**Kick-off: folding quadcopter frame kit for aerial filming**

A purchasing group of public broadcasters and film colleges will tender for 1,000 kits a year. Its members already own motors, electronics and cameras. They want a bare frame that their workshops can equip and repair with hand tools.

**Flight**
- Wheelbase 700 mm between diagonal motors, propellers of 12 to 15 inches.
- Take-off mass 5.1 kg, of which 4 kg is equipment, including a 1.5 kg camera and gimbal. The bare frame may weigh 1,100 g.
- Full thrust is 25 N an arm. A motor with its propeller weighs up to 0.2 kg.

**What it must take**
- Motors of 35 to 50 mm diameter with M3 holes on 19 or 25 mm circles, mounted above the arm, below it, or both.
- Speed controllers up to 20 mm across their corners. They and the motor leads run inside the frame.
- Control boards with M3 holes on a 20 mm square, stacked up to 28 mm high and covered from above against sun and drizzle.
- A gimbal that clamps to two 12 mm tubes at 150 mm centres. It needs 250 mm of height below the tubes' fixings and 300 mm of width between the landing gear at the floor.

**Handling**
- The arms fold and lock by hand, without tools.
- Folded, with propellers off, the frame fits a case of 460 x 440 x 410 mm inside.
- It survives a 3 g landing, flat or on the tips of its landing gear.
- It is used outdoors, in sun and on damp grass.

**Cost**

The tender is scored mainly on price. Aim for 180 euros ex works, with tooling spread over two years. Processes and suppliers are open.

The designer's answer:

**What the arms and feet carry**

Thrust of 25 N acts about 225 mm from any fold near the centre, so each fold must hold 25 x 0.225 = 5.6 N m upward. Downward there is only weight: a 0.2 kg motor and an arm of about 0.11 kg give some 0.6 N m, or 1.8 at 3 g. A 3 g landing puts 5.1 x 9.81 x 3 = 150 N on the ground, 75 N a side. On the tips of the gear it also twists the centre.

**Folding down beside the legs**

The fold axes lie 127 mm from the centre, and an arm reaches 264 mm beyond its axis. Folded sideways, two arms would share a flank on which their axes stand only 180 mm apart, so one pair would need its own level. Swinging all four backward makes the frame about 560 mm long, too much for the case. I fold them down by 90 degrees. The camera already asks for tall legs, and the pods then hang about 40 mm above the floor. Legs under the motors would turn with the arms, so the legs go under the centre.

**Thrust closes the joint**

Each arm ends in a socket of PA6-GF30 that turns on a 6 mm pin between two aluminium cheeks. A tongue runs inward from the socket and lies on an aluminium lock block. Thrust lifts the arm and presses the tongue down, so the lock carries no thrust. If the tongue bears at the block's outer edge, 17 mm from the pin, the force is 5.6 / 0.017 = 330 N. The pin takes that plus the thrust, 355 N. The block has a tenon in each cheek, so the tongue's force goes into the cheeks and not into the top plate.

An unlocked arm should stay where it is left. Two polyurethane washers, 2 mm thick and squeezed to 1.6, brake it with an estimated 1.6 N m, 0.8 at worst, against the 0.6 of an arm with one motor.

**A quarter turn sets the clamping force**

A screw knob needs several turns, and its force depends on the hand. I use a wing knob with a 2.5 mm cross pin. Across the arm, the pin sits under the block in a groove 0.2 mm deep. Turned by 90 degrees, it lines up with a fork and lifts out. Five disc springs in series, each squeezed from 0.70 to 0.56 mm, draw the tongue down with about 135 N. The arm's weight needs 0.6 / 0.024 = 25 N. The springs stand on a brass bush that rests on the block, so creep of the nylon does not slacken them. I estimate 0.6 N m to shut the knob and 0.9 to open it. Locked, the wings point along the arm, which can be checked at a glance.

**Two thin plates**

One thick plate would leave the boards exposed and give the hinges no depth. Two plates 33 mm apart take the 28 mm stack, and the cheeks and 13 spacers join them. Carbon laminate would be lighter, but the price aim decides for FR4, which any board house drills and routs. The lower plate is 2 mm thick because it carries legs, rails and fold stops; the upper is 1.6 mm. An ASA canopy covers the middle of the deck.

**Arms that hold the electronics**

A 22 mm tube with a 0.8 mm wall has a 20.4 mm bore, too tight for a 20 mm controller with leads beside it. A 25 mm tube leaves 23.4 mm. At the socket's mouth the bending stress is 25 x 179 / 357 = 13 MPa, against a fatigue strength of about 95 for 6061-T6. Aluminium is cheaper than carbon and draws heat from the controllers. The arms rise by 5 degrees.

The pod is two identical halves, each with a 52 mm well and a motor seat. Ribs beside the screw slots join the two seats, so a motor's screws, put in from the opposite well, clamp both seats without drawing them together.

**Standing over the camera**

Two legs splay by 25 degrees to skids 386 mm apart. In a tip landing, 75 N acts 122 mm outboard of a leg's upper cross bolt and 159 mm ahead of it. That gives about 50 MPa in the 25 x 0.7 mm tube at the bolt holes. The 16 x 0.7 mm skid sees 75 x 130 / 123 = 79 MPa beside its tee. At the edge of a hole the 50 can triple to 150 MPa; 6061-T6 yields at about 240.

The gimbal rails hang in four slit collars. With the camera 30 mm ahead of the front pair, as the model still has it, a 3 g landing bends each rail to 22 x 30 / 66 = 10 MPa.

**Processes for 1,000 kits**

- Nylon pieces are moulded: 8,000 pod halves a year come from one mould. Tube seats in the sockets, brackets and tees are machined after moulding, since draft would spoil their grip.
- Cheeks and lock blocks are milled. At 8,000 and 4,000 a year, dies would not suit the price, and both need machined fits anyway. Inside corners follow the cutter.
- Pins, bushes and knob studs are turned. The knob is moulded on its stud.
- All tubes are sawn, drilled where needed and anodised.
- The canopy is vacuum formed, which needs only one tool and open, drafted sides.

Screws, nuts, spacers, canopy posts, washers, disc springs, dowels and spring pins are bought to standard sizes.

**Wires, building and repair**

Leads leave the well through a window into the arm tube, pass over the pivot's barrel and under the lock block, and come out between the plates. Controllers go in before the pod is closed.

Each arm is built with its hinge on the bench, where a straight driver reaches both pivot screws. The four hinges go on the lower plate, then spacers, leg brackets, rails and legs. The upper plate, posts and canopy close the frame. A bent arm tube comes out after the collar, clocking, pod and motor screws are undone. The knob's cross pin and bush are pressed in, so a worn lock is replaced together with its socket.

**Check against the brief**

- Wheelbase 700 mm: met. Tips of 15 inch propellers pass 495 - 381 = 114 mm apart.
- Frame of 1,100 g: missed. Centre 457, arms 4 x 112, legs 2 x 120, rails 40 and canopy 68 add up to an estimated 1,253 g. Either equipment drops to 3.85 kg or take-off mass rises to 5.25 kg. Glass laminate and metal tubes are the price of the cost aim. The buyer has to be asked whether one of these is acceptable, or a higher price for carbon. Whether carbon saves the missing 153 g, and still cools the controllers, has to be worked out first.
- Thrust: met in the tube; the nylon socket is to be tested.
- Motors: the seats meet it; their slots take 19 to 28 mm circles. Propellers of 14 and 15 inches under the front arms are missed: the rails' front ends lie only about 175 mm from the motor's axis, near the propeller's height. The rails must end clear of a 15 inch propeller's circle, with the gimbal clamped between the hangers, and hang lower, since the plate leaves its clamps only 9 - 6 = 3 mm above the tubes there. Their length and height, the camera's balance and its swing beside the legs have to be worked out. A second, coaxial motor needs the pod opened. It also raises the arm's weight to about 1.0 N m, more than the brake holds at its worst, so such an arm may sink when unlocked; it needs washers that brake harder, still to be worked out.
- Controllers inside: met in the 23.4 mm bore; between the pod's pegs 21 mm remain.
- Boards: met, 33 mm.
- Cover: met from above over the middle; the corners stay open for the arms.
- Gimbal room: met, 279 mm under the hanger screws and 361 mm between the feet; lower rails may take up to 29 mm of the height. The rails are 12 mm tubes at 2 x 75 = 150 mm centres, as asked.
- Folding without tools: met; knob and brake torques are to be tested.
- Case: met, 411 mm wide, 395 long and 370 high; the rails' front ends set the length.
- 3 g landing: tubes met; plates, brackets and tees are to be tested. The lower plate is estimated at 165 MPa on the tips, against a strength of 350. The arm asks 1.8 / 0.024 = 75 N of its lock. Springs at their worst sizes give 60 N and need the washers' friction as well. With two motors it asks 3.1 / 0.024 = 130 N, about all that the springs give at their nominal sizes, so this lock is to be tested. At their worst, springs and washers give 60 + 0.8 / 0.024 = 93 N. The missing 37 N squeezes the springs by a further 37 x 0.7 / 135 = 0.2 mm, so the arm dips by about 2 mm at the motor while the knob stays shut.
- Outdoor life: to be tested.
- Repair with hand tools: met for tubes, pods and legs.
- Cost: not costed, so the 180 euros are not shown. Quotes are needed before release, with tooling spread over 2,000 kits. FR4, sawn tube, the single pod mould and milling without dies serve it.

Two weak spots remain. The fold stop is the lower plate's edge, only 7 mm from the pivot, so 50 N on a folded pod becomes 50 x 225 / 7 = 1.6 kN. The plate saves a separate piece, but that does not settle the force: a stop farther from the pivot has to be designed. The front rail hangers sit on plate wings without a spacer, which a knock on the rails will bend; a spacer must join the wings of both plates.

**Open points**

The model that follows does not yet contain these changes:

- Shorter, lower rails: they hold up its release, since a blade could strike the present ones.
- Fold stops farther from the pivots, spacers at the front plate wings, and stronger brake washers for arms with two motors: also due before release.
- Frame weight: the release waits for the buyer's answer too, though only carbon would change the model.

design.py (build123d, millimetres) builds the pieces and their assembly, and ends with product, the parts list, where each made piece names the folder of its shop programs. Its other words: bodies: what moves as one, the first standing still; joins: how the copies of a body hold; joints: a tree, each at 0 in the pose drawn; after: joints that move first; holds_by: the pair that keeps a setting, or hand, or load; flexible: thin and springy; stops: copies that meet at the end of a range; followers: pushed along until they touch; springs: their two ends; order: each copy with the way it comes from, and how far; show: about six seconds of the product at work; carries: the load of its use; yearly: how many are made in a year; spec: the ratings, loads, sizes and flows of such a product; turn: leaves its place by turning; tools: tool points with their payload. Part 1 of 2:

FILE: design.py
"""Folding quadcopter frame kit, 700 mm wheelbase. Nose toward -y, floor at z = 0.

The kit is sold bare: motors, speed controllers, boards and wiring are the buyer's.
Along an arm, u runs outward on the diagonal and v across it.
"""
import functools
from math import cos, radians, sin, tan

from build123d import *


# ---------------------------------------------------------------- general
WHEELBASE = 700
ARM_ANGLES = (-45, 45, 135, 225)
DRAFT = 1
SLOPE = tan(radians(DRAFT))
SCREW_D, SCREW_PITCH, SCREW_HOLE = 2.5, 0.45, 2.7
THREAD_DEPTH, CORE_DEPTH = 7, 9.5  # blind threads
NUT_AF, NUT_H = 5, 2
LUG_D, LUG_H = 6.4, 4.2  # clamp lugs; the height counts from the split
CLAMP_GAP = 0.25  # the neck of each pod half stands this far off the seam
LEAD_IN = 0.4
TUBE_EDGE = 0.2  # broken where wires or fingers meet a tube's end
BORING_STOCK = (0.08, 0.45)  # a moulded tube seat tapers by this much a side until it is bored

# ---------------------------------------------------------------- centre plates
BOTTOM_T, TOP_T = 2, 1.6  # FR4 glass laminate; the thicker plate carries legs, rails and fold stops
PLATE_GAP, PLATE_CORNER_R = 33, 2.5
BOTTOM_Z = 297
DECK_Z = BOTTOM_Z + BOTTOM_T
TOP_Z = DECK_Z + PLATE_GAP
ROOF_Z = TOP_Z + TOP_T
PLATE_NOSE = [(0, -149), (38, -136), (53, -137.5), (57, -132), (64, -125), (88, -123), (88, -115), (67, -112), (65, -107)]
PLATE_SIDE = [(98, -60), (86, -41), (107, 0), (86, 41), (98, 60)]
PLATE_TAIL = [(62, 108), (39, 152), (0, 157)]
PLATE_SWEEPS = [(PLATE_SIDE[2], 25), (PLATE_TAIL[2], 120)]  # corners with a large radius
CORNER_U, CORNER_V = 121, 23
TONGUE_NOTCH = [(CORNER_U, 15.5), (92, 15.5), (82, 6)]
STOP_U, STOP_TAB_V = 127.6, 10.5  # the tab that stops the folded arm
NOSE_WINDOW = [(0, -82), (8, -73), (34, -97), (8, -121), (0, -112)]
STRAP_WINDOW = [(0, -44), (22, -44), (22, -49), (14, -57), (0, -57)]
CENTRE_WINDOW = [(0, -29), (17, -29), (17, 37), (0, 37)]
TAIL_WINDOW = [(0, 50), (17, 50), (17, 77), (25, 78), (47, 96), (47, 112), (31, 143), (22, 137), (13, 143), (0, 146)]
KIDNEY_WINDOW = [(30, 7), (38, 7), (40, 15), (47, 21), (42, 33), (30, 33)]
PAD_SLOT = [(3, 26), (17, 26), (17, 3), (23, 3), (23, 32), (3, 32)]
SIDE_WINDOW = [(29, -30), (37, -22), (37, 22), (29, 30)]
HINGE_WINDOW = [(72, 5), (79, 11), (104, 11), (109, 6)]  # u, v; it lightens the bottom plate between two cheeks
LIGHTENING_WINDOWS = [[(11, -50), (29, -50), (35, -58), (27, -66), (11, -66)], [(25, 122), (41, 122), (33, 143), (25, 143)]]  # in the bottom plate
STRAP_SLOTS = [((12, 56), (12, 69)), *[((7, y), (17, y + 7)) for y in (86, 102, 118)], *[((31, y), (38, y + 5)) for y in (92, 108)]]
STRAP_SLOT_W = 7
WIRE_HOLES = [(51, -109, 16), (0, -130, 13), (60, 0, 18)]
GIMBAL_HOLES = [(x, y) for x in (22, 35) for y in (-73, -119)] + [(0, -76), (0, -118)]
DAMPER_HOLES = [(28.5, y, 6) for y in (-73, -119)]
ACCESSORY_HOLES = [(73, 14), (73, -14), (25, 52), (22, 143), (35, 147), *[(x, y) for x in (66, 84) for y in (27, -27)]]
BOARD_SQUARE, BOARD_HOLE = 20, 3.2  # M3 holes on the 20 x 20 stack pattern

SPACER_D, SPACER_FLAT = 5.5, 5  # the length of its spanner flats
SIDE_POST, TAIL_POST = (96, 0), (15, 149.5)
PLAIN_SPACERS = [(0, -143), (50, -134), (49.5, 120.5)]
LEG_SCREW_IN, LEG_SCREW_Y = 48, 14
LEG_SCREW_OUT = 79

# ---------------------------------------------------------------- arm hinge and lock
PIVOT_U, PIVOT_Z, PIVOT_R, FOLD = 127, DECK_Z + 6, 5.5, 90
PIN_D, PIN_PLAY, PIN_EDGE, PIVOT_SCREW_D, PIVOT_PITCH = 6, 0.06, 0.2, 3, 0.5
SPIGOT_D, SPIGOT_PLAY, SPIGOT_LENGTH, SPIGOT_EDGE = 4.5, 0.03, 4.2, 0.3  # each end of the pin lies in a reamed hole of a cheek
WASHER_D, WASHER_T = 12, 2  # polyurethane; squeezed to 1.6, the pair brakes the arm with 1.6 N m against 0.6 of its weight with a motor
CHEEK_V, CHEEK_T, CHEEK_U0, CHEEK_U1 = 18.5, 4.5, 78, 120
CHEEK_IN = CHEEK_V - CHEEK_T / 2
CHEEK_SCREWS = (82, 116)
CHEEK_KNEE = 17  # height at which the outer edge turns toward the lug
CHEEK_WINDOWS = [[(86, 2.5), (106, 2.5), (86, 22)], [(87, 25), (106, 6.5), (106, 25)]]
CHEEK_SLOTS = [(110.5, 6, 21, 4), (116, 14, 19, 4), (82, 14, 19, 4)]  # u, from, to, width
CHEEK_HOLE = (120, 9, 3)  # u, height, diameter
MILL_R = 1.75
BLOCK_T, BLOCK_U0, BLOCK_U1, BLOCK_SCREW_U = 5, 88, 110, 70.5
BLOCK_TAIL, BLOCK_STEP_U = [(BLOCK_U0, 13), (83, 8), (75, 4), (66, 4)], 84  # behind the step the tail is as thin as the web
BLOCK_PLAY, BLOCK_WEB, FORK_W, RECESS_U, RECESS_V = 0.1, 3, 6, 91, 13
MORTISE_H, TENON_PLAY = 3.2, 0.05  # each cheek takes a tenon of the lock block
KNOB_U, UNLOCKED, LOCK_RANGE = 103, 90, (-3, 95)  # locked, the wings lie along the arm
TONGUE_T = 6.2
HUB_D, HUB_DEPTH = 14.5, 1.2  # the recess of the tongue in which the bush sits
BUSH_D, BUSH_PRESS, BUSH_FLANGE_D, BUSH_FLANGE_T, BUSH_BORE = 8, 0.06, 11, 0.6, 5
BUSH_LENGTH = BUSH_FLANGE_T + TONGUE_T - HUB_DEPTH  # it stands on the lock block, so the nylon's creep takes nothing from the springs
DISC_D, DISC_BORE, DISC_T, DISC_FREE = 10, 5.2, 0.4, 0.7  # DIN 2093 B10
DISCS, DISC_FITTED = 5, 0.56  # in series, squeezed by 0.7 of their 1.5, they draw the lock shut with 135 N (60 N at the worst sizes)
SPRING_GAP, SPRING_SQUEEZE = DISCS * DISC_FITTED, DISCS * (DISC_FREE - DISC_FITTED)
DETENT_DEPTH, DETENT_FLAT = 0.2, 0.7  # the groove into which the cross pin snaps when the arm is locked
RAMP_FROM, RAMP_TO, RAMP_LEAD, RAMP_R = 22, 72, 14, 2.5  # two helical ramps: angles of the knob, rise in a turn, inner radius
SEAT_Z = TOP_Z + BUSH_LENGTH
STUD_D, STUD_COLLAR_D, STUD_COLLAR_T, STUD_HEAD_D, STUD_HEAD_H, STUD_END = 4.94, 7.5, 0.5, 6, 5, 3.5
CROSS_PIN_D, CROSS_PIN_L, CROSS_PIN_EDGE, CROSS_PIN_PRESS = 2.5, 14, 0.25, 0.03
CROSS_PIN_DROP = SPRING_GAP + BUSH_LENGTH + BLOCK_WEB - DETENT_DEPTH + CROSS_PIN_D / 2
KNOB_SIDE = [(7, 0), (14, 2.5), (14, 5.8), (8, 8.6), (4.5, 9), (0, 7.6)]
KNOB_PLAN, KNOB_DRAFT = [(12.5, 2.3), (2.5, 4.7)], 6
KNOB_CORNER_R, KNOB_CREST_R, KNOB_EDGE_R = 2, 1.5, 0.6
KNOB_CORE_X, KNOB_CORE = 6.8, (4.4, 2.4, 5.5)

# ---------------------------------------------------------------- arm: x along the tube, from the point above the pivot
DIHEDRAL, PIVOT_DROP = 5, 14.7
TUBE_D, TUBE_WALL = 25, 0.8
TUBE_R = TUBE_D / 2
ARM_START, ARM_LENGTH = 8, 188
MOTOR_X = (WHEELBASE / 2 - PIVOT_U + PIVOT_DROP * sin(radians(DIHEDRAL))) / cos(radians(DIHEDRAL))
SOCKET_HALF, SOCKET_WALL, SLEEVE_R = 14.9, 3, 14.1
WALL_BACK_U, ROOT_R, ROOF_CORNER_R = BLOCK_U1 + 3, 4, 8  # the side walls carry the tongue up to the lock block and blend into it
WIRE_WAY_R, PIVOT_CORE_D, SHUT_OFF, STOP_HALF = TUBE_R - TUBE_WALL + 0.1, 5.7, 3, 8
COLLAR_R, COLLAR_X, MOUTH_X = 14.4, 26, 46
BAND_R, BAND_X, SOCKET_LUG_X, LUG_V = 15, 39, 41, 17.5
SLIT_X, SLIT_W = 30, 1.5
RIB_U, RIB_T = 122, 1.8
RIBS = [(2.5, 13.6), (7.5, 11.5)]  # v, height at the collar
WALL_END = [(COLLAR_X, -5), (SLIT_X - 0.5, 0), (COLLAR_X + 1, 7)]  # the side walls run out in a facet on the collar
TONGUE_PLAN, TONGUE_NOSE_R = [(-36, 5.5), (-29, 12.5), (-12, 15.5), (-2.3, 15.5)], 5
TONGUE_POCKETS = [[(-34, 0.9), (-34, 4.7), (-29.8, 8.9), (-26, 5.1), (-27.4, 0.9)], [(-27.6, 10.7), (-13.4, 12.6), (-19.4, 6.3), (-23.4, 6.3)],
                  [(-15.4, 0.9), (-16.8, 5.1), (-13.2, 8.8), (-7.4, 0.9)], [(-11.6, 10.4), (-10, 12.4), (-4.6, 12.4), (-4.6, 0.9)]]
TONGUE_POCKET_DEPTH = 4
CLOCK_X, CLOCK_BOSS_D, CLOCK_BOSS_Z = 15, 5.6, 15.7  # a screw between the middle ribs keys the tube

# ---------------------------------------------------------------- motor pod: x from the rotor axis
POD_ROWS = [(-66, 14.5, 15.5, 2), (-53, 18, 18, 4), (-40, 22.5, 20.5, 6), (-26, 27, 23, 7), (-12, 29.8, 24.5, 8),
            (1, 30.5, 24.5, 9), (14, 29.5, 23.5, 10), (27, 26.5, 22, 10), (40, 21, 20, 10)]  # x, half width, height, lean at the seam
POD_RIDGE, POD_WALL = 15, 1.7
POD_FACETS = [((39, 0, 0), (21, 26, 0), (25.8, 0, 17.5)), ((21, 26, 0), (2, 31, 0), (12.5, 22.5, 11))]  # three points of each
WELL_R, SEAT_TOP, SEAT_T = 26, 4.5, 2.3  # takes motors of 35 to 50 mm
SHAFT_RELIEF_D, MOTOR_HOLE, MOTOR_SLOT = 12, 3.2, (9.5, 14)  # M3 motor patterns of 19 to 28 mm
MOTOR_CHANNEL, MOTOR_RIB_T, MOTOR_RIB_R = 6, 1.5, 8  # ribs round each slot join the two seats, so that a motor's screws clamp through both
VENT_HOLES, VENT_D = [(-5.5, 19), (5.5, 19), (17, 9.5)], 4
WELL_CORNER_R = 0.8
WIRE_WINDOW = (-31, -17, 7, 9)  # from, to, half width, height
POD_LUG, POD_NECK_SCREW, POD_NOSE_SCREW = (-56, 16.7), (-35, 18), (31, 0)
POD_SCREW_Z, POCKET_D, POD_BOSS_D = 2.8, 6.2, 9.2
KEEL_W, KEEL_H, KEEL_HOLLOW = 1.6, 0.6, 3  # the rib along the ridge, and the width of the hollow under it
POD_GRIP_END, POD_SADDLE_T, POD_CLAMP_END = -52, 2.2, -28.5
PEG_D, PEG_H, PEG_HOLE = 3, 2, 3.2

# ---------------------------------------------------------------- landing gear and gimbal rails
SPLAY, TRACK, SKID_Z = 25, 386, 12.5
SKID_D, SKID_WALL, SKID_LENGTH = 16, 0.7, 335
LEG_START, LEG_LENGTH, LEG_WALL = 2, 303, 0.7
LEG_SPAN = (BOTTOM_Z - SKID_Z) / cos(radians(SPLAY))
LEG_TOP_X = TRACK / 2 - LEG_SPAN * sin(radians(SPLAY))
TEE_WALL, TEE_HEIGHT, TEE_HALF, TEE_BEAD = 1.5, 36, 29, 0.7
TEE_LUGS = [(17, 29), (18, 12.5)]
TEE_SLIT = (0.9, 1.6)  # its width at the skid and at the leg's mouth
FOOT_DEPTH, FOOT_SQUEEZE = 20, 0.4
FOOT_COLLAR_R, FOOT_RING_R, FOOT_DOME_R, FOOT_DIMPLE_R = 10.7, SKID_Z, 10, 0.8
FOOT_RING, FOOT_LENGTH = (5, 11.5, 18), 30.5  # start, crest and end of the ring
BRACKET_R, BRACKET_LENGTH, FLANGE_T, FLANGE_X, FLANGE_Y = 15.1, 38, 3.6, (-17.5, 24), 19
BRACKET_HOLE_D, BRACKET_SLIT, BRACKET_PAD = 23.4, 2.4, (6.4, 15.2)
PINCH_X, PINCH_Z, CROSS_BOLT_Z = 18.5, -33, -24
RAIL_D, RAIL_WALL, RAIL_LENGTH, RAIL_X, RAIL_Z = 12, 0.7, 185, 75, BOTTOM_Z - 9  # 12 mm gimbal tube
HANGER_Y, HANGER_SCREW_X = (-119, -35), 9
HANGER_BOSS_D, HANGER_WEB, HANGER_EAR, HANGER_R = 5.8, 5, 4.5, 7.8
HANGER_SLIT = 1
GIMBAL_Y = HANGER_Y[0] - 30  # where the buyer's camera hangs
RAIL_END_Y = -FLANGE_Y - 1  # the leg bracket stops the rail behind
RAIL_PIN_D, RAIL_PIN_L, RAIL_PIN_Y = 2.5, 16, HANGER_Y[1] + 4.2  # a pin behind the rear hanger stops it in front

# ---------------------------------------------------------------- canopy
CANOPY_WALL, CANOPY_EDGE_R, CANOPY_BASE_Z = 1, 5, -51  # its heights count from the top plate
CANOPY_RIM_Z, CANOPY_TRIM_Z = -33, 2
NOSE_SKIRT_X, WING_SKIRT_Y = 50, 26
SIDE_POST_H, TAIL_POST_H = 6, 12
DIMPLE_R, DIMPLE_DRAFT, DIMPLE_HOLE, DIMPLE_FLOOR = 3.4, 20, 3.2, 1.3
CANOPY_ROWS = [  # guide points of each section: ridge (y, z), flank, foot of the hump, edge of the deck, hem (x, y)
    ((-177, -51), (22, -170, -51), (40, -163, -51), (46, -159, -51), (47, -158)),
    ((-173, -23), (22, -166, -24), (40, -158, -27), (50, -148, -31), (53, -150)),
    ((-163, 0), (21, -157, -1), (38, -150, -4), (50, -144, -7), (56, -143)),
    ((-149, 14), (20, -144, 12), (38, -139, 8), (52, -137, 4), (60, -137)),
    ((-133, 23), (21, -129, 20), (40, -125, 11), (58, -124, 8), (64, -127)),
    ((-117, 29), (22, -114, 25), (41, -112, 12), (67, -112, 7), (72, -115)),
    ((-104, 32), (22, -103, 28), (41, -103, 13), (72, -105, 7), (78, -105)),
    ((-94, 34), (22, -94, 29), (40, -94, 14), (67, -97, 8), (71, -94)),
    ((-77, 36), (21, -77, 30), (38, -77, 15), (51, -76, 13), (55, -73)),
    ((-65, 37), (21, -66, 30), (35, -66, 16), (43, -65, 15), (49, -66)),
    ((-54, 37), (20, -54, 30), (36, -54, 17), (54, -58, 14), (57, -62)),
    ((-36, 37), (19, -36, 29), (35, -36, 17), (80, -41, 12), (83, -45)),
    ((-18, 36), (17, -18, 28), (33, -18, 18), (104, -20, 9), (108, -24)),
    ((-8, 35), (16, -8, 28), (32, -8, 18), (112, -13, 8), (117, -16)),
    ((4, 34), (15, 4, 27), (30, 4, 18), (112, -1, 8), (118, -1)),
    ((16, 33), (13, 15, 26), (29, 14, 18), (111, 11, 8), (116, 14)),
    ((30, 32), (12, 27, 25), (28, 25, 18), (104, 18, 9), (108, 22)),
    ((52, 31), (9, 44, 23), (27, 40, 18), (83, 36, 11), (86, 40)),
    ((76, 28), (9, 58, 21), (29, 49, 18), (69, 47, 13), (72, 51)),
    ((88, 15), (13, 67, 14), (31, 52, 17), (62, 53, 13), (65, 57)),
    ((105, 15), (15, 76, 14), (32, 55, 17), (55, 59, 14), (58, 63)),
    ((110, 19), (16, 81, 19), (33, 60, 17), (45, 66, 15), (51, 68)),
    ((114, 19), (17, 90, 19), (33, 77, 17), (52, 78, 13), (56, 76)),
    ((120, 19), (17, 103, 18), (32, 97, 15), (61, 97, 10), (65, 95)),
    ((126, 18), (17, 114, 18), (31, 109, 14), (64, 105, 9), (69, 105)),
    ((134, 18), (17, 125, 18), (30, 121, 13), (58, 116, 9), (62, 119)),
    ((150, 17), (17, 148, 17), (27, 147, 12), (39, 148, 9), (44, 151)),
    ((166, 16), (14, 171, 17), (21, 171, 15), (26, 171, 11), (31, 173)),
    ((178, 15), (11, 186, 17), (16, 187, 16), (19, 185, 11), (25, 185)),
    ((181, 7), (11, 190, 7), (16, 191, 6), (19, 189, 3), (23, 191)),
    ((186, -51), (11, 195, -51), (17, 196, -51), (20, 195, -51), (21, 194)),
]


# ================================================================ shared geometry
def both_sides(points):
    """The points and their images across x = 0."""
    return [(s * p[0], *p[1:]) for p in points for s in ((1, -1) if p[0] else (1,))]


def closed_across_x(half):
    """A closed outline from its half on +x."""
    return [*half, *[(-x, y) for x, y in reversed(half) if x]]


def closed_across_y(half):
    """A closed outline from its half on +y."""
    return [*half, *[(x, -y) for x, y in reversed(half) if y]]


def on_diagonal(angle, u, v):
    """x and y of a point of the hinge at that angle."""
    a = radians(angle)
    return (u * cos(a) - v * sin(a), u * sin(a) + v * cos(a))


def in_socket(u, z, fold=0):
    """x and z in the arm's frame of a point of the hinge, with the arm folded that far."""
    a, du, dz = radians(DIHEDRAL - fold), u - PIVOT_U, z - PIVOT_Z
    return (du * cos(a) + dz * sin(a), dz * cos(a) - du * sin(a) - PIVOT_DROP)


def rounded(face, radius):
    """The face with its sharp corners rounded."""
    turning = [v for v in face.vertices() if len({round(abs(e.tangent_at(v.center()).dot(Vector(0.6, 0.8))), 4) for e in face.edges() if e.distance_to(v) < 1e-6}) > 1]
    return face.fillet_2d(radius, turning)


def outline(points, radius=0):
    """A face through the points, counter-clockwise, with its corners rounded."""
    area = sum(a[0] * b[1] - b[0] * a[1] for a, b in zip(points, [*points[1:], points[0]]))
    face = Face(Wire.make_polygon(points if area > 0 else points[::-1]))
    return rounded(face, radius) if radius else face


def tapped_hole():
    """The room of a blind tapped hole that runs along +z."""
    r, core = SCREW_D / 2, (SCREW_D - SCREW_PITCH) / 2
    section = [(0, 0), (r, 0), (r, THREAD_DEPTH), (core, THREAD_DEPTH), (core, CORE_DEPTH), (0, CORE_DEPTH + 0.6 * core)]
    return Solid.revolve(Plane.XZ * outline(section), 360, Axis.Z)


def between(a, b, share):
    return a + (b - a) * share


# ================================================================ centre
def plate_outline(corner):
    """The outline of a centre plate; corner is one side of its shape at a hinge."""
    hinge = [(u, -v) for u, v in [(CORNER_U, CORNER_V), *corner]] + [*reversed(corner), (CORNER_U, CORNER_V)]
    front, rear = ([on_diagonal(angle, u, v) for u, v in hinge] for angle in ARM_ANGLES[:2])
    face = outline(closed_across_x([*PLATE_NOSE, *front, *PLATE_SIDE, *rear, *PLATE_TAIL]))
    for corner, radius in PLATE_SWEEPS:
        face = face.fillet_2d(radius, [face.vertices().sort_by_distance(spot)[0] for spot in both_sides([corner])])
    return rounded(face, PLATE_CORNER_R)


CHEEK_SCREW_SPOTS = [on_diagonal(a, u, s * CHEEK_V) for a in ARM_ANGLES for u in CHEEK_SCREWS for s in (1, -1)]
BLOCK_SCREW_SPOTS = [on_diagonal(a, BLOCK_SCREW_U, 0) for a in ARM_ANGLES]
LEG_IN_SPOTS = both_sides([(LEG_SCREW_IN, s * LEG_SCREW_Y) for s in (1, -1)])
LEG_OUT_SPOTS = both_sides([(LEG_SCREW_OUT, s * LEG_SCREW_Y) for s in (1, -1)])
POST_SPOTS = both_sides([SIDE_POST, TAIL_POST])
SPACER_SPOTS = both_sides(PLAIN_SPACERS) + POST_SPOTS + LEG_IN_SPOTS
HANGER_SPOTS = both_sides([(RAIL_X, y) for y in HANGER_Y])
HANGER_SCREW_SPOTS = [(x + s * HANGER_SCREW_X, y) for x, y in HANGER_SPOTS for s in (1, -1)]
SPARE_HANGER_SPOTS = [(x, -y) for x, y in HANGER_SCREW_SPOTS if y == HANGER_Y[1]]
WING_SPOTS = [(x, y) for x, y in HANGER_SCREW_SPOTS if y == HANGER_Y[0]]
COMMON_SCREW_SPOTS = CHEEK_SCREW_SPOTS + SPACER_SPOTS + both_sides(GIMBAL_HOLES)


def four_ways(window):
    return [[(sx * x, sy * y) for x, y in window] for sx in (1, -1) for sy in (1, -1)]


def make_top_plate():
    with BuildPart() as plate:
        with BuildSketch():
            add(plate_outline(TONGUE_NOTCH))
            for window in [*map(closed_across_x, (NOSE_WINDOW, STRAP_WINDOW, CENTRE_WINDOW, TAIL_WINDOW)), *four_ways(KIDNEY_WINDOW)]:
                add(outline(window, PLATE_CORNER_R), mode=Mode.SUBTRACT)
            for x, y, d in both_sides(WIRE_HOLES):
                with Locations((x, y)):
                    Circle(d / 2, mode=Mode.SUBTRACT)
            with Locations(*COMMON_SCREW_SPOTS, *WING_SPOTS, *BLOCK_SCREW_SPOTS, *both_sides(ACCESSORY_HOLES)):
                Circle(SCREW_HOLE / 2, mode=Mode.SUBTRACT)
        extrude(amount=TOP_T)
    return plate.part


def make_bottom_plate():
    tab = [(CORNER_U, STOP_TAB_V + 0.5), (STOP_U, STOP_TAB_V)]
    lightening = [[on_diagonal(a, *p) for p in closed_across_y(HINGE_WINDOW)] for a in ARM_ANGLES] + [[(s * x, y) for x, y in w] for w in LIGHTENING_WINDOWS for s in (1, -1)]
    with BuildPart() as plate:
        with BuildSketch():
            add(plate_outline(tab))
            for window in [closed_across_x(NOSE_WINDOW), *four_ways(PAD_SLOT), *four_ways(SIDE_WINDOW)[::2], *lightening]:
                add(outline(window, PLATE_CORNER_R), mode=Mode.SUBTRACT)
            for a, b in STRAP_SLOTS:
                for s in (1, -1):
                    SlotCenterPoint((s * (a[0] + b[0]) / 2, (a[1] + b[1]) / 2), (s * b[0], b[1]), STRAP_SLOT_W, mode=Mode.SUBTRACT)
            for x, y, d in both_sides(WIRE_HOLES + DAMPER_HOLES):
                with Locations((x, y)):
                    Circle(d / 2, mode=Mode.SUBTRACT)
            with Locations(*COMMON_SCREW_SPOTS, *HANGER_SCREW_SPOTS, *SPARE_HANGER_SPOTS, *LEG_OUT_SPOTS):
                Circle(SCREW_HOLE / 2, mode=Mode.SUBTRACT)
            with GridLocations(BOARD_SQUARE, BOARD_SQUARE, 2, 2):
                Circle(BOARD_HOLE / 2, mode=Mode.SUBTRACT)
        extrude(amount=BOTTOM_T)
    return plate.part


def make_pivot_pin():
    """Its shoulders set the gap between two cheeks; z = 0 in its middle. It is drilled through and tapped at both ends."""
    body, spigot, core, end = (PIN_D - PIN_PLAY) / 2, (SPIGOT_D - SPIGOT_PLAY) / 2, (PIVOT_SCREW_D - PIVOT_PITCH) / 2, CHEEK_IN + SPIGOT_LENGTH
    half = [(body, CHEEK_IN - PIN_EDGE), (body - PIN_EDGE, CHEEK_IN), (spigot, CHEEK_IN), (spigot, end - SPIGOT_EDGE), (spigot - SPIGOT_EDGE, end),
            (PIVOT_SCREW_D / 2, end), (PIVOT_SCREW_D / 2, end - THREAD_DEPTH), (core, end - THREAD_DEPTH)]
    with BuildPart() as pin:
        with BuildSketch(Plane.XZ):
            add(outline(closed_across_y(half)))
        revolve(axis=Axis.Z)
    return pin.part


def cheek_sketch():
    """The cheek seen from the side: x is u, y the height above the bottom plate."""
    pivot, floor = (PIVOT_U, PIVOT_Z - DECK_Z), PLATE_GAP - BLOCK_T
    with BuildSketch() as side:
        with BuildLine():
            body = Polyline((CHEEK_U1, CHEEK_KNEE), (CHEEK_U1, PLATE_GAP), (CHEEK_U0, PLATE_GAP), (CHEEK_U0, 0), (CHEEK_U1, 0))
            lug = CenterArc(pivot, PIVOT_R, -86, 146)
            Line(body @ 1, lug @ 0)
            Line(lug @ 1, body @ 0)
        make_face()
        fillet(side.vertices().sort_by_distance((CHEEK_U1, CHEEK_KNEE))[0], 3)
        with Locations(((BLOCK_U0 + BLOCK_U1) / 2, floor + MORTISE_H / 2)):
            SlotCenterToCenter(BLOCK_U1 - BLOCK_U0, MORTISE_H, mode=Mode.SUBTRACT)
        for window in CHEEK_WINDOWS:
            add(outline(window, MILL_R), mode=Mode.SUBTRACT)
        for u, low, high, width in CHEEK_SLOTS:
            SlotCenterPoint((u, (low + high) / 2), (u, high), width, mode=Mode.SUBTRACT)
    return side.sketch


def make_hinge_cheek():
    with BuildPart() as cheek:
        extrude(cheek_sketch(), CHEEK_T, dir=(0, 0, 1))
        with Locations((PIVOT_U, PIVOT_Z - DECK_Z, CHEEK_T)):
            Hole(SPIGOT_D / 2)
        with Locations((*CHEEK_HOLE[:2], CHEEK_T)):
            Hole(CHEEK_HOLE[2] / 2)
        for u in CHEEK_SCREWS:
            with Locations(Pos(u, 0, CHEEK_T / 2) * Rot(-90, 0, 0), Pos(u, PLATE_GAP, CHEEK_T / 2) * Rot(90, 0, 0)):
                add(tapped_hole(), mode=Mode.SUBTRACT)
    return cheek.part


def block_plan():
    reach, u0, u1 = CHEEK_V + CHEEK_T / 2, BLOCK_U0 + BLOCK_PLAY, BLOCK_U1 - BLOCK_PLAY
    return closed_across_y([(u1, reach), (u0, reach), (u0, BLOCK_TAIL[0][1]), *BLOCK_TAIL[1:]])


def pin_swing(angle):
    """How far the end of the cross pin reaches from the line on which it lay before it was turned by this angle."""
    a = radians(angle)
    return (CROSS_PIN_L / 2 - CROSS_PIN_EDGE) * sin(a) + CROSS_PIN_D / 2 * cos(a)


def block_recess():
    """The room in which the cross pin swings; its one straight wall stops the pin just past the detent."""
    stop, mouth = KNOB_U - pin_swing(-LOCK_RANGE[0]), BLOCK_U1 + 5
    return outline([(mouth, RECESS_V), (RECESS_U, RECESS_V), (RECESS_U, 0), (stop, 0), (stop, -RECESS_V), (mouth, -RECESS_V)], 2.2)


FORK_END_U, TENON_V, TENON_T = KNOB_U - CROSS_PIN_L / 2, CHEEK_IN - BLOCK_PLAY, MORTISE_H - TENON_PLAY
WEB_Z, DETENT_HALF = BLOCK_T - BLOCK_WEB, CROSS_PIN_L / 2 + 0.5


def block_fork():
    """The slot that lets the cross pin out. Its inner end is narrower on one side, where it stops the opened knob."""
    stop = pin_swing(LOCK_RANGE[1] - UNLOCKED)
    with BuildSketch() as fork:
        SlotCenterPoint((BLOCK_U1 - 1, 0), (KNOB_U, 0), FORK_W)
        with Locations((0, (FORK_W / 2 - stop) / 2)):
            SlotCenterPoint((KNOB_U - 1, 0), (FORK_END_U, 0), FORK_W / 2 + stop)
    return fork.face()


def block_ramp():
    """The room that one end of the cross pin sweeps out of the web. On a helix the pin bears along its length, not on an edge."""
    r, lead_in = CROSS_PIN_D / 2, 5
    with BuildPart() as ramp:
        with BuildSketch(Plane.XZ):
            with Locations((RAMP_R, 0)):
                Rectangle(CROSS_PIN_L / 2 + r - RAMP_R, CROSS_PIN_D, align=(Align.MIN, Align.MAX))
            fillet(vertices().group_by(Axis.X)[-1].sort_by(Axis.Y)[-1], r)
        sweep(path=Edge.make_helix(RAMP_LEAD, RAMP_LEAD * (RAMP_TO - RAMP_FROM + 2 * lead_in) / 360, RAMP_R), is_frenet=True)
    return Pos(0, 0, -RAMP_LEAD * lead_in / 360) * Rot(0, 0, UNLOCKED + RAMP_FROM - lead_in) * ramp.part


def block_detent():
    """The groove across the web; its flat takes up the play of the hinge."""
    with BuildPart() as groove:
        Box(CROSS_PIN_D + DETENT_FLAT, CROSS_PIN_D + 2 * DETENT_HALF, 2 * CROSS_PIN_D, align=(Align.CENTER, Align.CENTER, Align.MAX))
        fillet(edges(), CROSS_PIN_D / 2)
        split(bisect_by=Plane.XY.offset(-2 * DETENT_DEPTH), keep=Keep.TOP)
    return Pos(0, 0, DETENT_DEPTH) * groove.part


def make_lock_block():
    """A fork with a tenon in each cheek. The tongue bears on top; the cross pin rides over the ramps and snaps into the groove under the web."""
    with BuildPart() as block:
        extrude(outline(block_plan(), 2.5), BLOCK_T)
        extrude(block_recess(), WEB_Z, mode=Mode.SUBTRACT)
        with Locations((BLOCK_STEP_U, 0)):
            Box(BLOCK_STEP_U, 2 * CHEEK_V, WEB_Z, align=(Align.MAX, Align.CENTER, Align.MIN), mode=Mode.SUBTRACT)
        with BuildSketch(Plane.XY.offset(TENON_T)):
            with Locations(*[(KNOB_U, s * (TENON_V + CHEEK_T)) for s in (1, -1)]):
                Rectangle(2 * (BLOCK_U1 - BLOCK_U0), 2 * CHEEK_T)
        extrude(amount=BLOCK_T, mode=Mode.SUBTRACT)
        extrude(block_fork(), BLOCK_T, dir=(0, 0, 1), mode=Mode.SUBTRACT)
        ramp, detent = block_ramp(), block_detent()
        with Locations((KNOB_U, 0, WEB_Z)):
            add(detent, mode=Mode.SUBTRACT)
            with PolarLocations(0, 2):
                add(ramp, mode=Mode.SUBTRACT)
        with Locations((BLOCK_SCREW_U, 0, BLOCK_T)):
            Hole(SCREW_D / 2)
    return block.part


# ================================================================ arm
TONGUE_FACE = Plane(origin=(in_socket(KNOB_U, TOP_Z + TONGUE_T)[0], 0, in_socket(KNOB_U, TOP_Z + TONGUE_T)[1]), x_dir=(cos(radians(DIHEDRAL)), 0, -sin(radians(DIHEDRAL))),
                    z_dir=(sin(radians(DIHEDRAL)), 0, cos(radians(DIHEDRAL))))


def drafted_web(side, section):
    """What a side view (x, z) and a drafted section (y, z) have in common."""
    return Solid.extrude(Plane.XZ.offset(-30) * side, (0, -60, 0)) & Solid.extrude(Plane.YZ.offset(-60) * outline(section), (120, 0, 0))


def clamp_lug(x, y, inner):
    """The plan of a clamp lug round a screw at x, y, rooted at y = inner."""
    with BuildSketch() as lug:
        SlotCenterPoint((x, (y + inner) / 2), (x, y), LUG_D)
    return lug.sketch


CREST, CREST_BACK, WALL_BACK = in_socket(RIB_U, TOP_Z + TONGUE_T), in_socket(RIB_U - 1, TOP_Z + TONGUE_T), in_socket(WALL_BACK_U, TOP_Z)
BARREL_BACK = Plane((-PIVOT_R, 0, -PIVOT_DROP), z_dir=(-cos(radians(SHUT_OFF)), 0, -sin(radians(SHUT_OFF))))


def socket_wall():
    """A side wall of the socket with its pivot eye, seen from the side."""
    with BuildSketch() as wall:
        with BuildLine():
            eye = CenterArc((0, -PIVOT_DROP), PIVOT_R, 191, 98)
            Polyline(eye @ 1, *WALL_END, CREST, CREST_BACK, WALL_BACK, eye @ 0)
        make_face()
    return wall.face()


def socket_back():
    """The plane of the side walls' back edges, facing the centre of the frame."""
    edge = socket_wall().edges().sort_by(lambda e: e.center().X)[0]
    low, high = sorted((edge @ 0, edge @ 1), key=lambda p: p.Y)
    return Plane((low.X, 0, low.Y), x_dir=(0, 1, 0), z_dir=(low.Y - high.Y, 0, high.X - low.X))


def socket_bore(finished=True):
    """The tube's seat, and behind it the wire way, whose flat floor passes over the pivot's barrel."""
    front, back = (0, 0) if finished else BORING_STOCK
    start, floor = WALL_BACK[0], PIVOT_R - PIVOT_DROP
    section = [(start, 0), (start, WIRE_WAY_R - (ARM_START - start) * SLOPE * 0.6), (ARM_START, WIRE_WAY_R), (ARM_START, TUBE_R - back), (MOUTH_X - LEAD_IN - front, TUBE_R - front),
               (MOUTH_X + 1, TUBE_R + LEAD_IN + 1), (MOUTH_X + 1, 0)]
    under = outline([(start, -TUBE_R), (ARM_START, -TUBE_R), (ARM_START, floor - ARM_START * SLOPE), (start, floor - start * SLOPE)])
    return Solid.revolve(outline(section), 360, Axis.X) - Solid.extrude(Plane.XZ.offset(-30) * under, (0, -60, 0))


def socket_slit():
    side = outline(closed_across_y([(SLIT_X, SLIT_W / 2 - 0.18), (MOUTH_X + 1, SLIT_W / 2 + 0.18)]))
    plan = outline(closed_across_y([(SLIT_X - 1, LUG_V + 5), (MOUTH_X + 2, LUG_V + 7)]))
    return Solid.extrude(Plane.XZ.offset(-30) * side, (0, -60, 0)) & Solid.extrude(Pos(0, 0, -5) * plan, (0, 0, 10))


def make_arm_socket(finished=True):
    """Holds the tube, turns on the pivot pin and lays its tongue on the lock block."""
    crest, far, lean, inner, back = CREST, 25, 25 * SLOPE, SOCKET_HALF - SOCKET_WALL, WALL_BACK[0] - 1
    with BuildPart() as socket:
        # sleeve and collar, with a band at the mouth
        with BuildSketch(Plane.XZ):
            add(outline([(back, 0), (back, SLEEVE_R), (COLLAR_X - 1, SLEEVE_R), (COLLAR_X, COLLAR_R), (BAND_X - 0.7, COLLAR_R), (BAND_X, BAND_R), (MOUTH_X, BAND_R), (MOUTH_X, 0)]))
        revolve(axis=Axis.X)
        with BuildSketch(Plane.XY.offset(4)):
            add(outline(closed_across_y([(back, inner + 1), (crest[0], inner + 1)])))
        extrude(amount=11, taper=DRAFT)
        split(bisect_by=socket_back(), keep=Keep.BOTTOM)
        # the pivot's barrel runs from wall to wall, and beside it lies the flat that meets the plate's tab
        heel, toe = (in_socket(STOP_U, z, FOLD) for z in (DECK_Z + 1.5, BOTTOM_Z - 0.6))
        with BuildSketch(Plane.XZ):
            add(outline([(-PIVOT_R - 2, -1), (0.05 - PIVOT_R, -PIVOT_DROP), (PIVOT_R - 0.2, 1.4 - PIVOT_DROP), (PIVOT_R + 0.1, -1)]))
            with Locations((0, -PIVOT_DROP)):
                Circle(PIVOT_R)
        extrude(amount=inner + 1, both=True)
        add(drafted_web(outline([(heel[0], -1), heel, toe, (toe[0] + 0.4, -1)]), closed_across_x([(STOP_HALF, -far), (STOP_HALF + lean, 0)])))
        # side walls, and the ribs between them
        for s in (1, -1):
            add(drafted_web(socket_wall(), [(s * y, z) for y, z in closed_across_y([(SOCKET_HALF, 0), (SOCKET_HALF - lean, far), (inner + lean, far), (inner, 0)])]))
            for v, end in RIBS:
                side = outline([(crest[0] - 1, 5), (COLLAR_X + 1, 5), (COLLAR_X + 1, end), crest, CREST_BACK])
                add(drafted_web(side, [(s * v + k * (RIB_T / 2 + (crest[1] - z) * SLOPE), z) for k, z in ((1, 0), (1, far), (-1, far), (-1, 0))]))
        # tongue, with its lattice and the recess for the bush
        with BuildSketch(Plane.XY.offset(10)) as plan:
            add(outline(closed_across_y(TONGUE_PLAN)))
            fillet(vertices().filter_by_position(Axis.X, TONGUE_PLAN[0][0], TONGUE_PLAN[1][0]), TONGUE_NOSE_R)
        tongue = extrude(amount=15, taper=DRAFT, mode=Mode.PRIVATE) & tongue_layer(TONGUE_T, 0)
        add(tongue & drafted_web(Face.make_rect(100, 2 * far), closed_across_x([(SOCKET_HALF, 0), (SOCKET_HALF - lean, far)])))
        fillet(socket.edges().filter_by(Axis.Y).sort_by_distance((WALL_BACK[0], 0, WALL_BACK[1]))[0], ROOT_R)
        rooms = [(outline([(x, s * y) for x, y in pocket]), TONGUE_POCKET_DEPTH) for pocket in TONGUE_POCKETS for s in (1, -1)]
        for room, depth in [*rooms, (Pos(TONGUE_FACE.origin.X, 0) * Face(Wire.make_circle(HUB_D / 2)), HUB_DEPTH)]:
            add(Solid.extrude_taper(Pos(0, 0, 14) * room, (0, 0, 10), -DRAFT) & tongue_layer(depth), mode=Mode.SUBTRACT)
        # clamp lugs
        for s in (1, -1):
            extrude(clamp_lug(SOCKET_LUG_X, s * LUG_V, s * TUBE_R), LUG_H, both=True, taper=DRAFT)
        # the seat of the clocking screw
        with BuildSketch(Plane.XY.offset(CLOCK_BOSS_Z)) as seat:
            with Locations((CLOCK_X, 0)):
                Circle(CLOCK_BOSS_D / 2)
        extrude(amount=-4, taper=-DRAFT)
        extrude(seat.sketch, 3, taper=-DRAFT, mode=Mode.SUBTRACT)
        add(socket_tunnel(), mode=Mode.SUBTRACT)
        add(socket_bore(finished), mode=Mode.SUBTRACT)
        add(socket_slit(), mode=Mode.SUBTRACT)
        with Locations((SOCKET_LUG_X, LUG_V, 0), (SOCKET_LUG_X, -LUG_V, 0)):
            Cylinder(SCREW_HOLE / 2, 2 * LUG_H, mode=Mode.SUBTRACT)
        with Locations((0, 0, -PIVOT_DROP)):
            Cylinder((PIN_D if finished else PIVOT_CORE_D) / 2, 2 * far, rotation=(90, 0, 0), mode=Mode.SUBTRACT)
        if finished:
            with Locations(TONGUE_FACE):
                Hole(BUSH_D / 2, TONGUE_T + 1)
            with Locations((CLOCK_X, 0, CLOCK_BOSS_Z)):
                Hole(SCREW_D / 2, 6)
        else:
            with BuildSketch(Plane.XY.offset(10)):
                with Locations((TONGUE_FACE.origin.X - 0.3, 0)):
                    Circle(BUSH_D / 2 - 0.9)
            extrude(amount=15, taper=-DRAFT, mode=Mode.SUBTRACT)
    return socket.part


def socket_tunnel():
    """The room behind the barrel, under the tongue and between the side walls: the wires leave through it."""
    roof, half, deep = SLEEVE_R - 1.8, SOCKET_HALF - SOCKET_WALL + 0.3, 25
    section = outline(closed_across_x([(half + 0.7, -deep), (half, roof)]), ROOF_CORNER_R)
    return Solid.extrude(Plane.YZ.offset(-20) * section, (20, 0, 0)).split(BARREL_BACK.offset(-0.15), Keep.TOP)


def tongue_layer(depth, above=1):
    """All that lies within this depth under the tongue's face."""
    return Solid.extrude(TONGUE_FACE.offset(above) * Face.make_rect(80, 40), TONGUE_FACE.z_dir * -(depth + above))


def make_lock_bush():
    """The knob's bearing and the springs' seat, with z = 0 on its face. Its shank is knurled."""
    r = (BUSH_D + BUSH_PRESS) / 2
    with BuildPart() as bush:
        with BuildSketch(Plane.XZ):
            add(outline([(BUSH_BORE / 2, 0), (BUSH_FLANGE_D / 2, 0), (BUSH_FLANGE_D / 2, -BUSH_FLANGE_T), (r, -BUSH_FLANGE_T), (r, LEAD_IN - BUSH_LENGTH),
                         (r - LEAD_IN / 2, -BUSH_LENGTH), (BUSH_BORE / 2, -BUSH_LENGTH)]))
        revolve(axis=Axis.Z)
    return bush.part


def make_knob_stud(drilled=True):
    """Knurled head, collar and shank; z = 0 bears on the springs."""
    tip, top = -CROSS_PIN_DROP - STUD_END, STUD_COLLAR_T + STUD_HEAD_H
    with BuildPart() as stud:
        with BuildSketch(Plane.XZ):
            add(outline([(0, top), (STUD_HEAD_D / 2, top), (STUD_HEAD_D / 2, STUD_COLLAR_T), (STUD_COLLAR_D / 2, STUD_COLLAR_T), (STUD_COLLAR_D / 2, 0), (STUD_D / 2, 0),
                         (STUD_D / 2, tip + LEAD_IN), (STUD_D / 2 - LEAD_IN, tip), (0, tip)]))
        revolve(axis=Axis.Z)
        if drilled:
            with Locations((0, 0, -CROSS_PIN_DROP)):
                Cylinder((CROSS_PIN_D - CROSS_PIN_PRESS) / 2, STUD_COLLAR_D, rotation=(90, 0, 0), mode=Mode.SUBTRACT)
    return stud.part


def make_knob():
    with BuildPart() as knob:
        extrude(outline(closed_across_y([*KNOB_PLAN, *[(-x, y) for x, y in reversed(KNOB_PLAN)]]), KNOB_CORNER_R), 10, taper=KNOB_DRAFT)
        with BuildSketch(Plane.XZ):
            add(outline(closed_across_x(KNOB_SIDE)))
            fillet(vertices().filter_by_position(Axis.Y, KNOB_SIDE[-1][1] - 0.1, 10), KNOB_CREST_R)
        extrude(amount=10, both=True, mode=Mode.INTERSECT)
        crest = [e for f in knob.faces() if f.normal_at().Z > 0.5 for e in f.edges()]
        fillet([e for e in crest if crest.count(e) == 1], KNOB_EDGE_R)
        with BuildSketch():
            with Locations((KNOB_CORE_X, 0), (-KNOB_CORE_X, 0)):
                SlotOverall(*KNOB_CORE[:2])
        extrude(amount=KNOB_CORE[2], taper=3, mode=Mode.SUBTRACT)
        with BuildSketch():
            Circle(STUD_HEAD_D / 2)
        extrude(amount=STUD_HEAD_H, mode=Mode.SUBTRACT)
    return knob.part


def tube(d, wall, length, holes=(), edge=0):
    """A tube along z; holes are (z, diameter), through both walls along x."""
    with BuildPart() as piece:
        with BuildSketch():
            Circle(d / 2)
            Circle(d / 2 - wall, mode=Mode.SUBTRACT)
        extrude(amount=length)
        if edge:
            chamfer(piece.edges().filter_by(GeomType.CIRCLE), edge)
        for z, hole in holes:
            with Locations(Plane(origin=(d / 2, 0, z), z_dir=(1, 0, 0))):
                Hole(hole / 2, d)
    return piece.part


ARM_HOLES = [(CLOCK_X - ARM_START, SCREW_HOLE), (MOTOR_X + POD_NECK_SCREW[0] - ARM_START, PEG_HOLE)]
LEG_HOLES = [(LEG_SPAN + CROSS_BOLT_Z - LEG_START, SCREW_HOLE), (-LEG_START, SKID_D + 0.2)]  # the second is a notch that keys the leg on the skid


def make_arm_tube():
    return tube(TUBE_D, TUBE_WALL, ARM_LENGTH, ARM_HOLES, TUBE_EDGE)


@functools.cache
def pod_body(wall=0):
    """The outer body of a pod half, or the room that lies that far inside it."""
    sections = []
    for x, w, h, lean in POD_ROWS:
        w, h, low = w - wall * 1.05, h - wall * 1.05, -1 if wall else 0
        arch = [(w, low), (w - 0.55 * h * tan(radians(lean)), 0.55 * h), (w / 2, h - w / 2 * tan(radians(POD_RIDGE))), (0, h)]
        sides = [Edge.make_bezier(*[(x, s * y, z) for y, z in arch[::s]]) for s in (1, -1)]
        sections.append(Wire([*sides, Edge.make_line((x, -w, low), (x, w, low))]))
    body = Solid.make_loft(sections)
    for facet in POD_FACETS:
        for s in (1, -1):
            a, b, c = (Vector(x, s * y, z) for x, y, z in facet)
            body = body.split(Plane(a, z_dir=(b - a).cross(c - a) * s).offset(-wall), Keep.BOTTOM)
    return body.split(Plane((POD_ROWS[0][0], 0, 0), z_dir=(-1, 0, 1.5 * SLOPE)).offset(-0.01), Keep.BOTTOM)


POD_LUG_SPOTS = [(POD_LUG[0], s * POD_LUG[1]) for s in (1, -1)]
POD_POCKET_SPOTS = [(POD_NECK_SCREW[0], s * POD_NECK_SCREW[1]) for s in (1, -1)] + [POD_NOSE_SCREW]
POD_SCREW_SPOTS = POD_LUG_SPOTS + POD_POCKET_SPOTS


def pod_hollow(wall=POD_WALL):
    """The hollow of a pod half, round the cup of the well and the screw bosses."""
    spare = POD_WALL - wall
    with BuildPart() as hollow:
        add(pod_body(wall))
        with BuildSketch(Plane.XY.offset(SEAT_TOP - SEAT_T + spare)):
            Circle(WELL_R + wall)
        extrude(amount=25, taper=-DRAFT, mode=Mode.SUBTRACT)
        with BuildSketch(Plane.XY.offset(-2)):
            with Locations(*POD_POCKET_SPOTS):
                Circle(POD_BOSS_D / 2 - spare * 0.7)
            with Locations((POD_NECK_SCREW[0], 0)):
                Rectangle(POD_SADDLE_T - spare, 2 * POD_NECK_SCREW[1])
            with Locations((POD_GRIP_END - 10, 0)):
                Rectangle(20 - spare, 50)
        extrude(amount=25, taper=-DRAFT / 1.5, mode=Mode.SUBTRACT)
    return hollow.part


def wire_window():
    x0, x1, half, high = WIRE_WINDOW
    return Solid.extrude_taper(Pos(0, 0, -1) * outline(closed_across_y([(x0, half), (x1, half)])), (0, 0, high + 1), 3)


def keel_hollow():
    """The channel under the ridge, through the part that grips the tube."""
    (x0, _, h0, _), (x1, _, h1, _) = POD_ROWS[:2]
    side = outline([(x0 - 2, 5), (x1 + 2, 5), (x1 + 2, h1 - POD_WALL), (x0 - 2, h0 - POD_WALL - 0.2)])
    return Solid.extrude(Plane.XZ.offset(-5) * side, (0, -10, 0)) & Solid.extrude(Plane.YZ.offset(x0 - 5) * outline(closed_across_x([(KEEL_HOLLOW / 2 + 0.4, 5), (KEEL_HOLLOW / 2 - 0.2, 20)])), (30, 0, 0))


def pod_seam():
    """All that lies under the seam."""
    side = outline([(-100, -30), (70, -30), (70, 0), (POD_CLAMP_END + 3, 0), (POD_CLAMP_END + 1, CLAMP_GAP), (-100, CLAMP_GAP)])
    return Solid.extrude(Plane.XZ.offset(-60) * side, (0, -120, 0))

def make_pod_half():
    """Two like halves close on the arm tube; each has a motor seat. A motor is screwed on from the opposite well, with the pod shut."""
    mouth = POD_ROWS[0][0]
    with BuildPart() as pod:
        add(pod_body())
        # the keel along the neck
        for x, high in ((mouth + 0.5, POD_ROWS[0][2]), (POD_ROWS[3][0] + 2, POD_ROWS[3][2] + 0.2)):
            with BuildSketch(Plane.YZ.offset(x)):
                add(outline(closed_across_x([(KEEL_W, high - 2 * KEEL_H), (KEEL_W / 2, high + KEEL_H)])))
        loft()
        add(pod_hollow(), mode=Mode.SUBTRACT)
        add(keel_hollow(), mode=Mode.SUBTRACT)
        with BuildSketch():
            with Locations(*POD_LUG_SPOTS):
                Circle(LUG_D / 2 + 0.1)
        extrude(amount=POD_SCREW_Z, taper=DRAFT)
        # motor well and seat
        with BuildSketch(Plane.XZ):
            add(outline([(0, SEAT_TOP), (WELL_R, SEAT_TOP), (WELL_R + 25 * SLOPE, SEAT_TOP + 25), (0, SEAT_TOP + 25)]))
            fillet(vertices().sort_by_distance((WELL_R, SEAT_TOP))[0], WELL_CORNER_R)
        revolve(axis=Axis.Z, mode=Mode.SUBTRACT)
        with BuildSketch():
            with PolarLocations(0, 2, 45, 180):
                SlotCenterToCenter(2 * MOTOR_SLOT[1], MOTOR_CHANNEL + 2 * MOTOR_RIB_T)
                SlotCenterToCenter(2 * MOTOR_SLOT[1], MOTOR_CHANNEL, mode=Mode.SUBTRACT)
            Circle(MOTOR_RIB_R, mode=Mode.SUBTRACT)
        extrude(amount=SEAT_TOP - SEAT_T)
        with BuildSketch(Plane.XY.offset(1)):
            Circle(SHAFT_RELIEF_D / 2)
            with PolarLocations(sum(MOTOR_SLOT) / 2, 4, 45):
                SlotCenterToCenter(MOTOR_SLOT[1] - MOTOR_SLOT[0], MOTOR_HOLE)
            with Locations(*closed_across_y(VENT_HOLES)):
                Circle(VENT_D / 2)
        extrude(amount=SEAT_TOP, mode=Mode.SUBTRACT)
        add(wire_window(), mode=Mode.SUBTRACT)
        # tube seat, with the peg that keeps the pod from turning
        with BuildSketch(Plane.XY):
            add(outline([(mouth - 1, 0), (mouth - 1, TUBE_R + 1 + LEAD_IN), (mouth + LEAD_IN, TUBE_R), (POD_CLAMP_END, TUBE_R), (POD_CLAMP_END, 0)]))
        revolve(axis=Axis.X, mode=Mode.SUBTRACT)
        add(Solid.make_cone(PEG_D / 2 - 0.1, PEG_D / 2 + 0.2, PEG_H + 7.5, Plane((POD_NECK_SCREW[0], 0, TUBE_R - PEG_H))))
        # the neck stands off the seam, so that the screws squeeze the tube
        add(pod_seam(), mode=Mode.SUBTRACT)
        # screw pockets that end in a nut trap
        with BuildSketch(Plane.XY.offset(POD_SCREW_Z)):
            with Locations(*POD_SCREW_SPOTS):
                RegularPolygon(NUT_AF / 2 + 0.08, 6, major_radius=False)
        extrude(amount=NUT_H, mode=Mode.SUBTRACT)
        with BuildSketch(Plane.XY.offset(POD_SCREW_Z + NUT_H)):
            with Locations(*POD_SCREW_SPOTS):
                Circle(POCKET_D / 2)
        extrude(amount=15, taper=-DRAFT, mode=Mode.SUBTRACT)
        with Locations(*[(x, y, POD_SCREW_Z) for x, y in POD_SCREW_SPOTS]):
            Hole(SCREW_HOLE / 2, POD_SCREW_Z + 1)
    return pod.part


# ================================================================ landing gear and rails
def make_leg_tube():
    return tube(TUBE_D, LEG_WALL, LEG_LENGTH, LEG_HOLES)


def make_skid():
    return tube(SKID_D, SKID_WALL, SKID_LENGTH)


RAIL_HOLES = [(RAIL_END_Y - RAIL_PIN_Y, RAIL_PIN_D)]


def make_rail():
    return tube(RAIL_D, RAIL_WALL, RAIL_LENGTH, RAIL_HOLES, TUBE_EDGE)


def tee_leg_seat(finished=True):
    """The seat of the leg, along y, and the hollow under its shoulder."""
    front, back = (0, 0) if finished else BORING_STOCK
    section = [(0, -5), (5, -5), (TUBE_R - 1.2, LEG_START), (TUBE_R - back, LEG_START), (TUBE_R - front, TEE_HEIGHT - LEAD_IN - front),
               (TUBE_R + LEAD_IN + 1, TEE_HEIGHT + 1), (0, TEE_HEIGHT + 1)]
    return Solid.revolve(outline(section), 360, Axis.Y)


def tee_skid_seat(finished=True):
    """The seat of the skid, along x."""
    front, back = (0, 0) if finished else BORING_STOCK
    r = SKID_D / 2
    mouth = [(TEE_HALF + 1, 0), (TEE_HALF + 1, r + LEAD_IN + 1), (TEE_HALF - LEAD_IN - front, r - front)]
    return Solid.revolve(outline(closed_across_x(mouth if finished else [*mouth, (0, r - back)])), 360, Axis.X)


def tee_slit():
    """Opens the tee from the leg's mouth down into the skid's seat."""
    side = outline(closed_across_y([(0, TEE_SLIT[0] / 2), (TEE_HEIGHT + 1, TEE_SLIT[1] / 2)]))
    return Solid.extrude(Plane.YZ.offset(-TEE_HALF - 2) * side, (2 * TEE_HALF + 4, 0, 0))


def make_tee(finished=True):
    """Wraps the skid and closes on the leg; four screws across the slit clamp both."""
    leg_r, skid_r = TUBE_R + TEE_WALL, SKID_D / 2 + TEE_WALL
    with BuildPart() as tee:
        with BuildSketch():
            add(outline([(0, -7.5), (6.5, -7.5), (leg_r, 1), (leg_r, TEE_HEIGHT - 3), (leg_r + TEE_BEAD, TEE_HEIGHT - 2.2), (leg_r + TEE_BEAD, TEE_HEIGHT), (0, TEE_HEIGHT)]))
        revolve(axis=Axis.Y)
        with BuildSketch():
            add(outline(closed_across_x([(TEE_HALF, 0), (TEE_HALF, skid_r + TEE_BEAD), (TEE_HALF - 2.2, skid_r + TEE_BEAD), (TEE_HALF - 3, skid_r)])))
        revolve(axis=Axis.X)
        with BuildSketch():
            for x, y in both_sides(TEE_LUGS):
                SlotCenterPoint((x * 0.85, y), (x, y), LUG_D)
        extrude(amount=LUG_H, both=True, taper=DRAFT)
        with BuildSketch():
            add(outline(closed_across_x([(TEE_LUGS[1][0] - 1, 5), (TEE_LUGS[1][0] - 1, TEE_LUGS[1][1]), (TEE_LUGS[0][0] - 1.5, TEE_LUGS[0][1])])))
        extrude(amount=TEE_WALL + TEE_SLIT[0] / 2, both=True, taper=DRAFT)
        for room in (tee_leg_seat(finished), tee_skid_seat(finished), tee_slit()):
            add(room, mode=Mode.SUBTRACT)
        with Locations(*both_sides(TEE_LUGS)):
            Cylinder(SCREW_HOLE / 2, 2 * LUG_H, mode=Mode.SUBTRACT)
    return tee.part


def make_foot():
    """A rubber cap; z = 0 at its mouth."""
    bore = (SKID_D - FOOT_SQUEEZE) / 2
    start, crest, end = FOOT_RING
    with BuildPart() as foot:
        with BuildSketch(Plane.XZ):
            with BuildLine():
                Polyline((0, FOOT_LENGTH), (0, FOOT_LENGTH - 4), (3, FOOT_LENGTH - 5), (bore - 1.5, FOOT_DEPTH + 2), (bore - 1.3, FOOT_DEPTH), (bore, FOOT_DEPTH), (bore, 0.5), (bore + 0.5, 0),
                         (FOOT_COLLAR_R - 0.7, 0), (FOOT_COLLAR_R, 0.7), (FOOT_COLLAR_R + 0.1, start))
                ThreePointArc((FOOT_COLLAR_R + 0.1, start), (FOOT_RING_R, crest), (FOOT_COLLAR_R + 0.1, end))
                Line((FOOT_COLLAR_R + 0.1, end), (FOOT_DOME_R, FOOT_LENGTH - FOOT_DOME_R))
                RadiusArc((FOOT_DOME_R, FOOT_LENGTH - FOOT_DOME_R), (0, FOOT_LENGTH), -FOOT_DOME_R)
            make_face()
            with Locations((0, FOOT_LENGTH)):
                Circle(FOOT_DIMPLE_R, mode=Mode.SUBTRACT)
        revolve(axis=Axis.Z)
    return foot.part


FLANGE_FACE = Plane(origin=(0, 0, 0), x_dir=(cos(radians(SPLAY)), 0, -sin(radians(SPLAY))), z_dir=(sin(radians(SPLAY)), 0, cos(radians(SPLAY))))
BRACKET_SEAT = LEG_START + LEG_LENGTH - LEG_SPAN
FLANGE_HOLES = [(x - LEG_TOP_X, s * LEG_SCREW_Y) for x in (LEG_SCREW_IN, LEG_SCREW_OUT) for s in (1, -1)]


def make_leg_bracket(finished=True):
    """z runs up the leg's axis to the underside of the bottom plate; +x is outboard."""
    tall, seat = BRACKET_LENGTH + 15, BRACKET_SEAT
    front, back = (0, 0) if finished else BORING_STOCK
    with BuildPart() as bracket:
        with BuildSketch(Plane.XY.offset(-BRACKET_LENGTH)):
            Circle(BRACKET_R - BRACKET_LENGTH * SLOPE)
            Rectangle(BRACKET_PAD[0], 2 * (BRACKET_PAD[1] - (BRACKET_LENGTH + CROSS_BOLT_Z) * SLOPE))
            with Locations((PINCH_X - 1.5, 0)):
                Rectangle(10, 2 * (LUG_H - (BRACKET_LENGTH + PINCH_Z) * SLOPE))
        extrude(amount=tall, taper=-DRAFT)
        with BuildSketch(Plane.XY.offset(-20)):
            add(outline(closed_across_y([(x, FLANGE_Y) for x in FLANGE_X]), 3))
        plan = extrude(amount=35, taper=-DRAFT, mode=Mode.PRIVATE)
        add(plan & Solid.extrude(FLANGE_FACE.offset(1) * Face.make_rect(80, 60), FLANGE_FACE.z_dir * -(FLANGE_T + 1)))
        split(bisect_by=FLANGE_FACE, keep=Keep.BOTTOM)
        with BuildSketch(Plane.XZ):
            add(outline([(0, -BRACKET_LENGTH), (TUBE_R + LEAD_IN, -BRACKET_LENGTH), (TUBE_R - front, LEAD_IN + front - BRACKET_LENGTH), (TUBE_R - back, seat), (BRACKET_HOLE_D / 2, seat),
                         (BRACKET_HOLE_D / 2 + 25 * SLOPE, seat + 25), (0, seat + 25)]))
        revolve(axis=Axis.Z, mode=Mode.SUBTRACT)
        with BuildSketch(Plane.YZ.offset(5)):
            add(outline(closed_across_x([(BRACKET_SLIT / 2 + 0.2, -BRACKET_LENGTH - 1), (BRACKET_SLIT / 2 - 0.2, 0)])))
        slit = extrude(amount=25, mode=Mode.PRIVATE)
        add(slit.split(FLANGE_FACE.offset(-FLANGE_T), Keep.BOTTOM), mode=Mode.SUBTRACT)
        if finished:
            with Locations(FLANGE_FACE):
                with Locations(*FLANGE_HOLES):
                    Hole(SCREW_HOLE / 2, FLANGE_T + 0.5)
            with Locations((PINCH_X, 0, PINCH_Z), (0, 0, CROSS_BOLT_Z)):
                Cylinder(SCREW_HOLE / 2, 40, rotation=(90, 0, 0), mode=Mode.SUBTRACT)
    return bracket.part
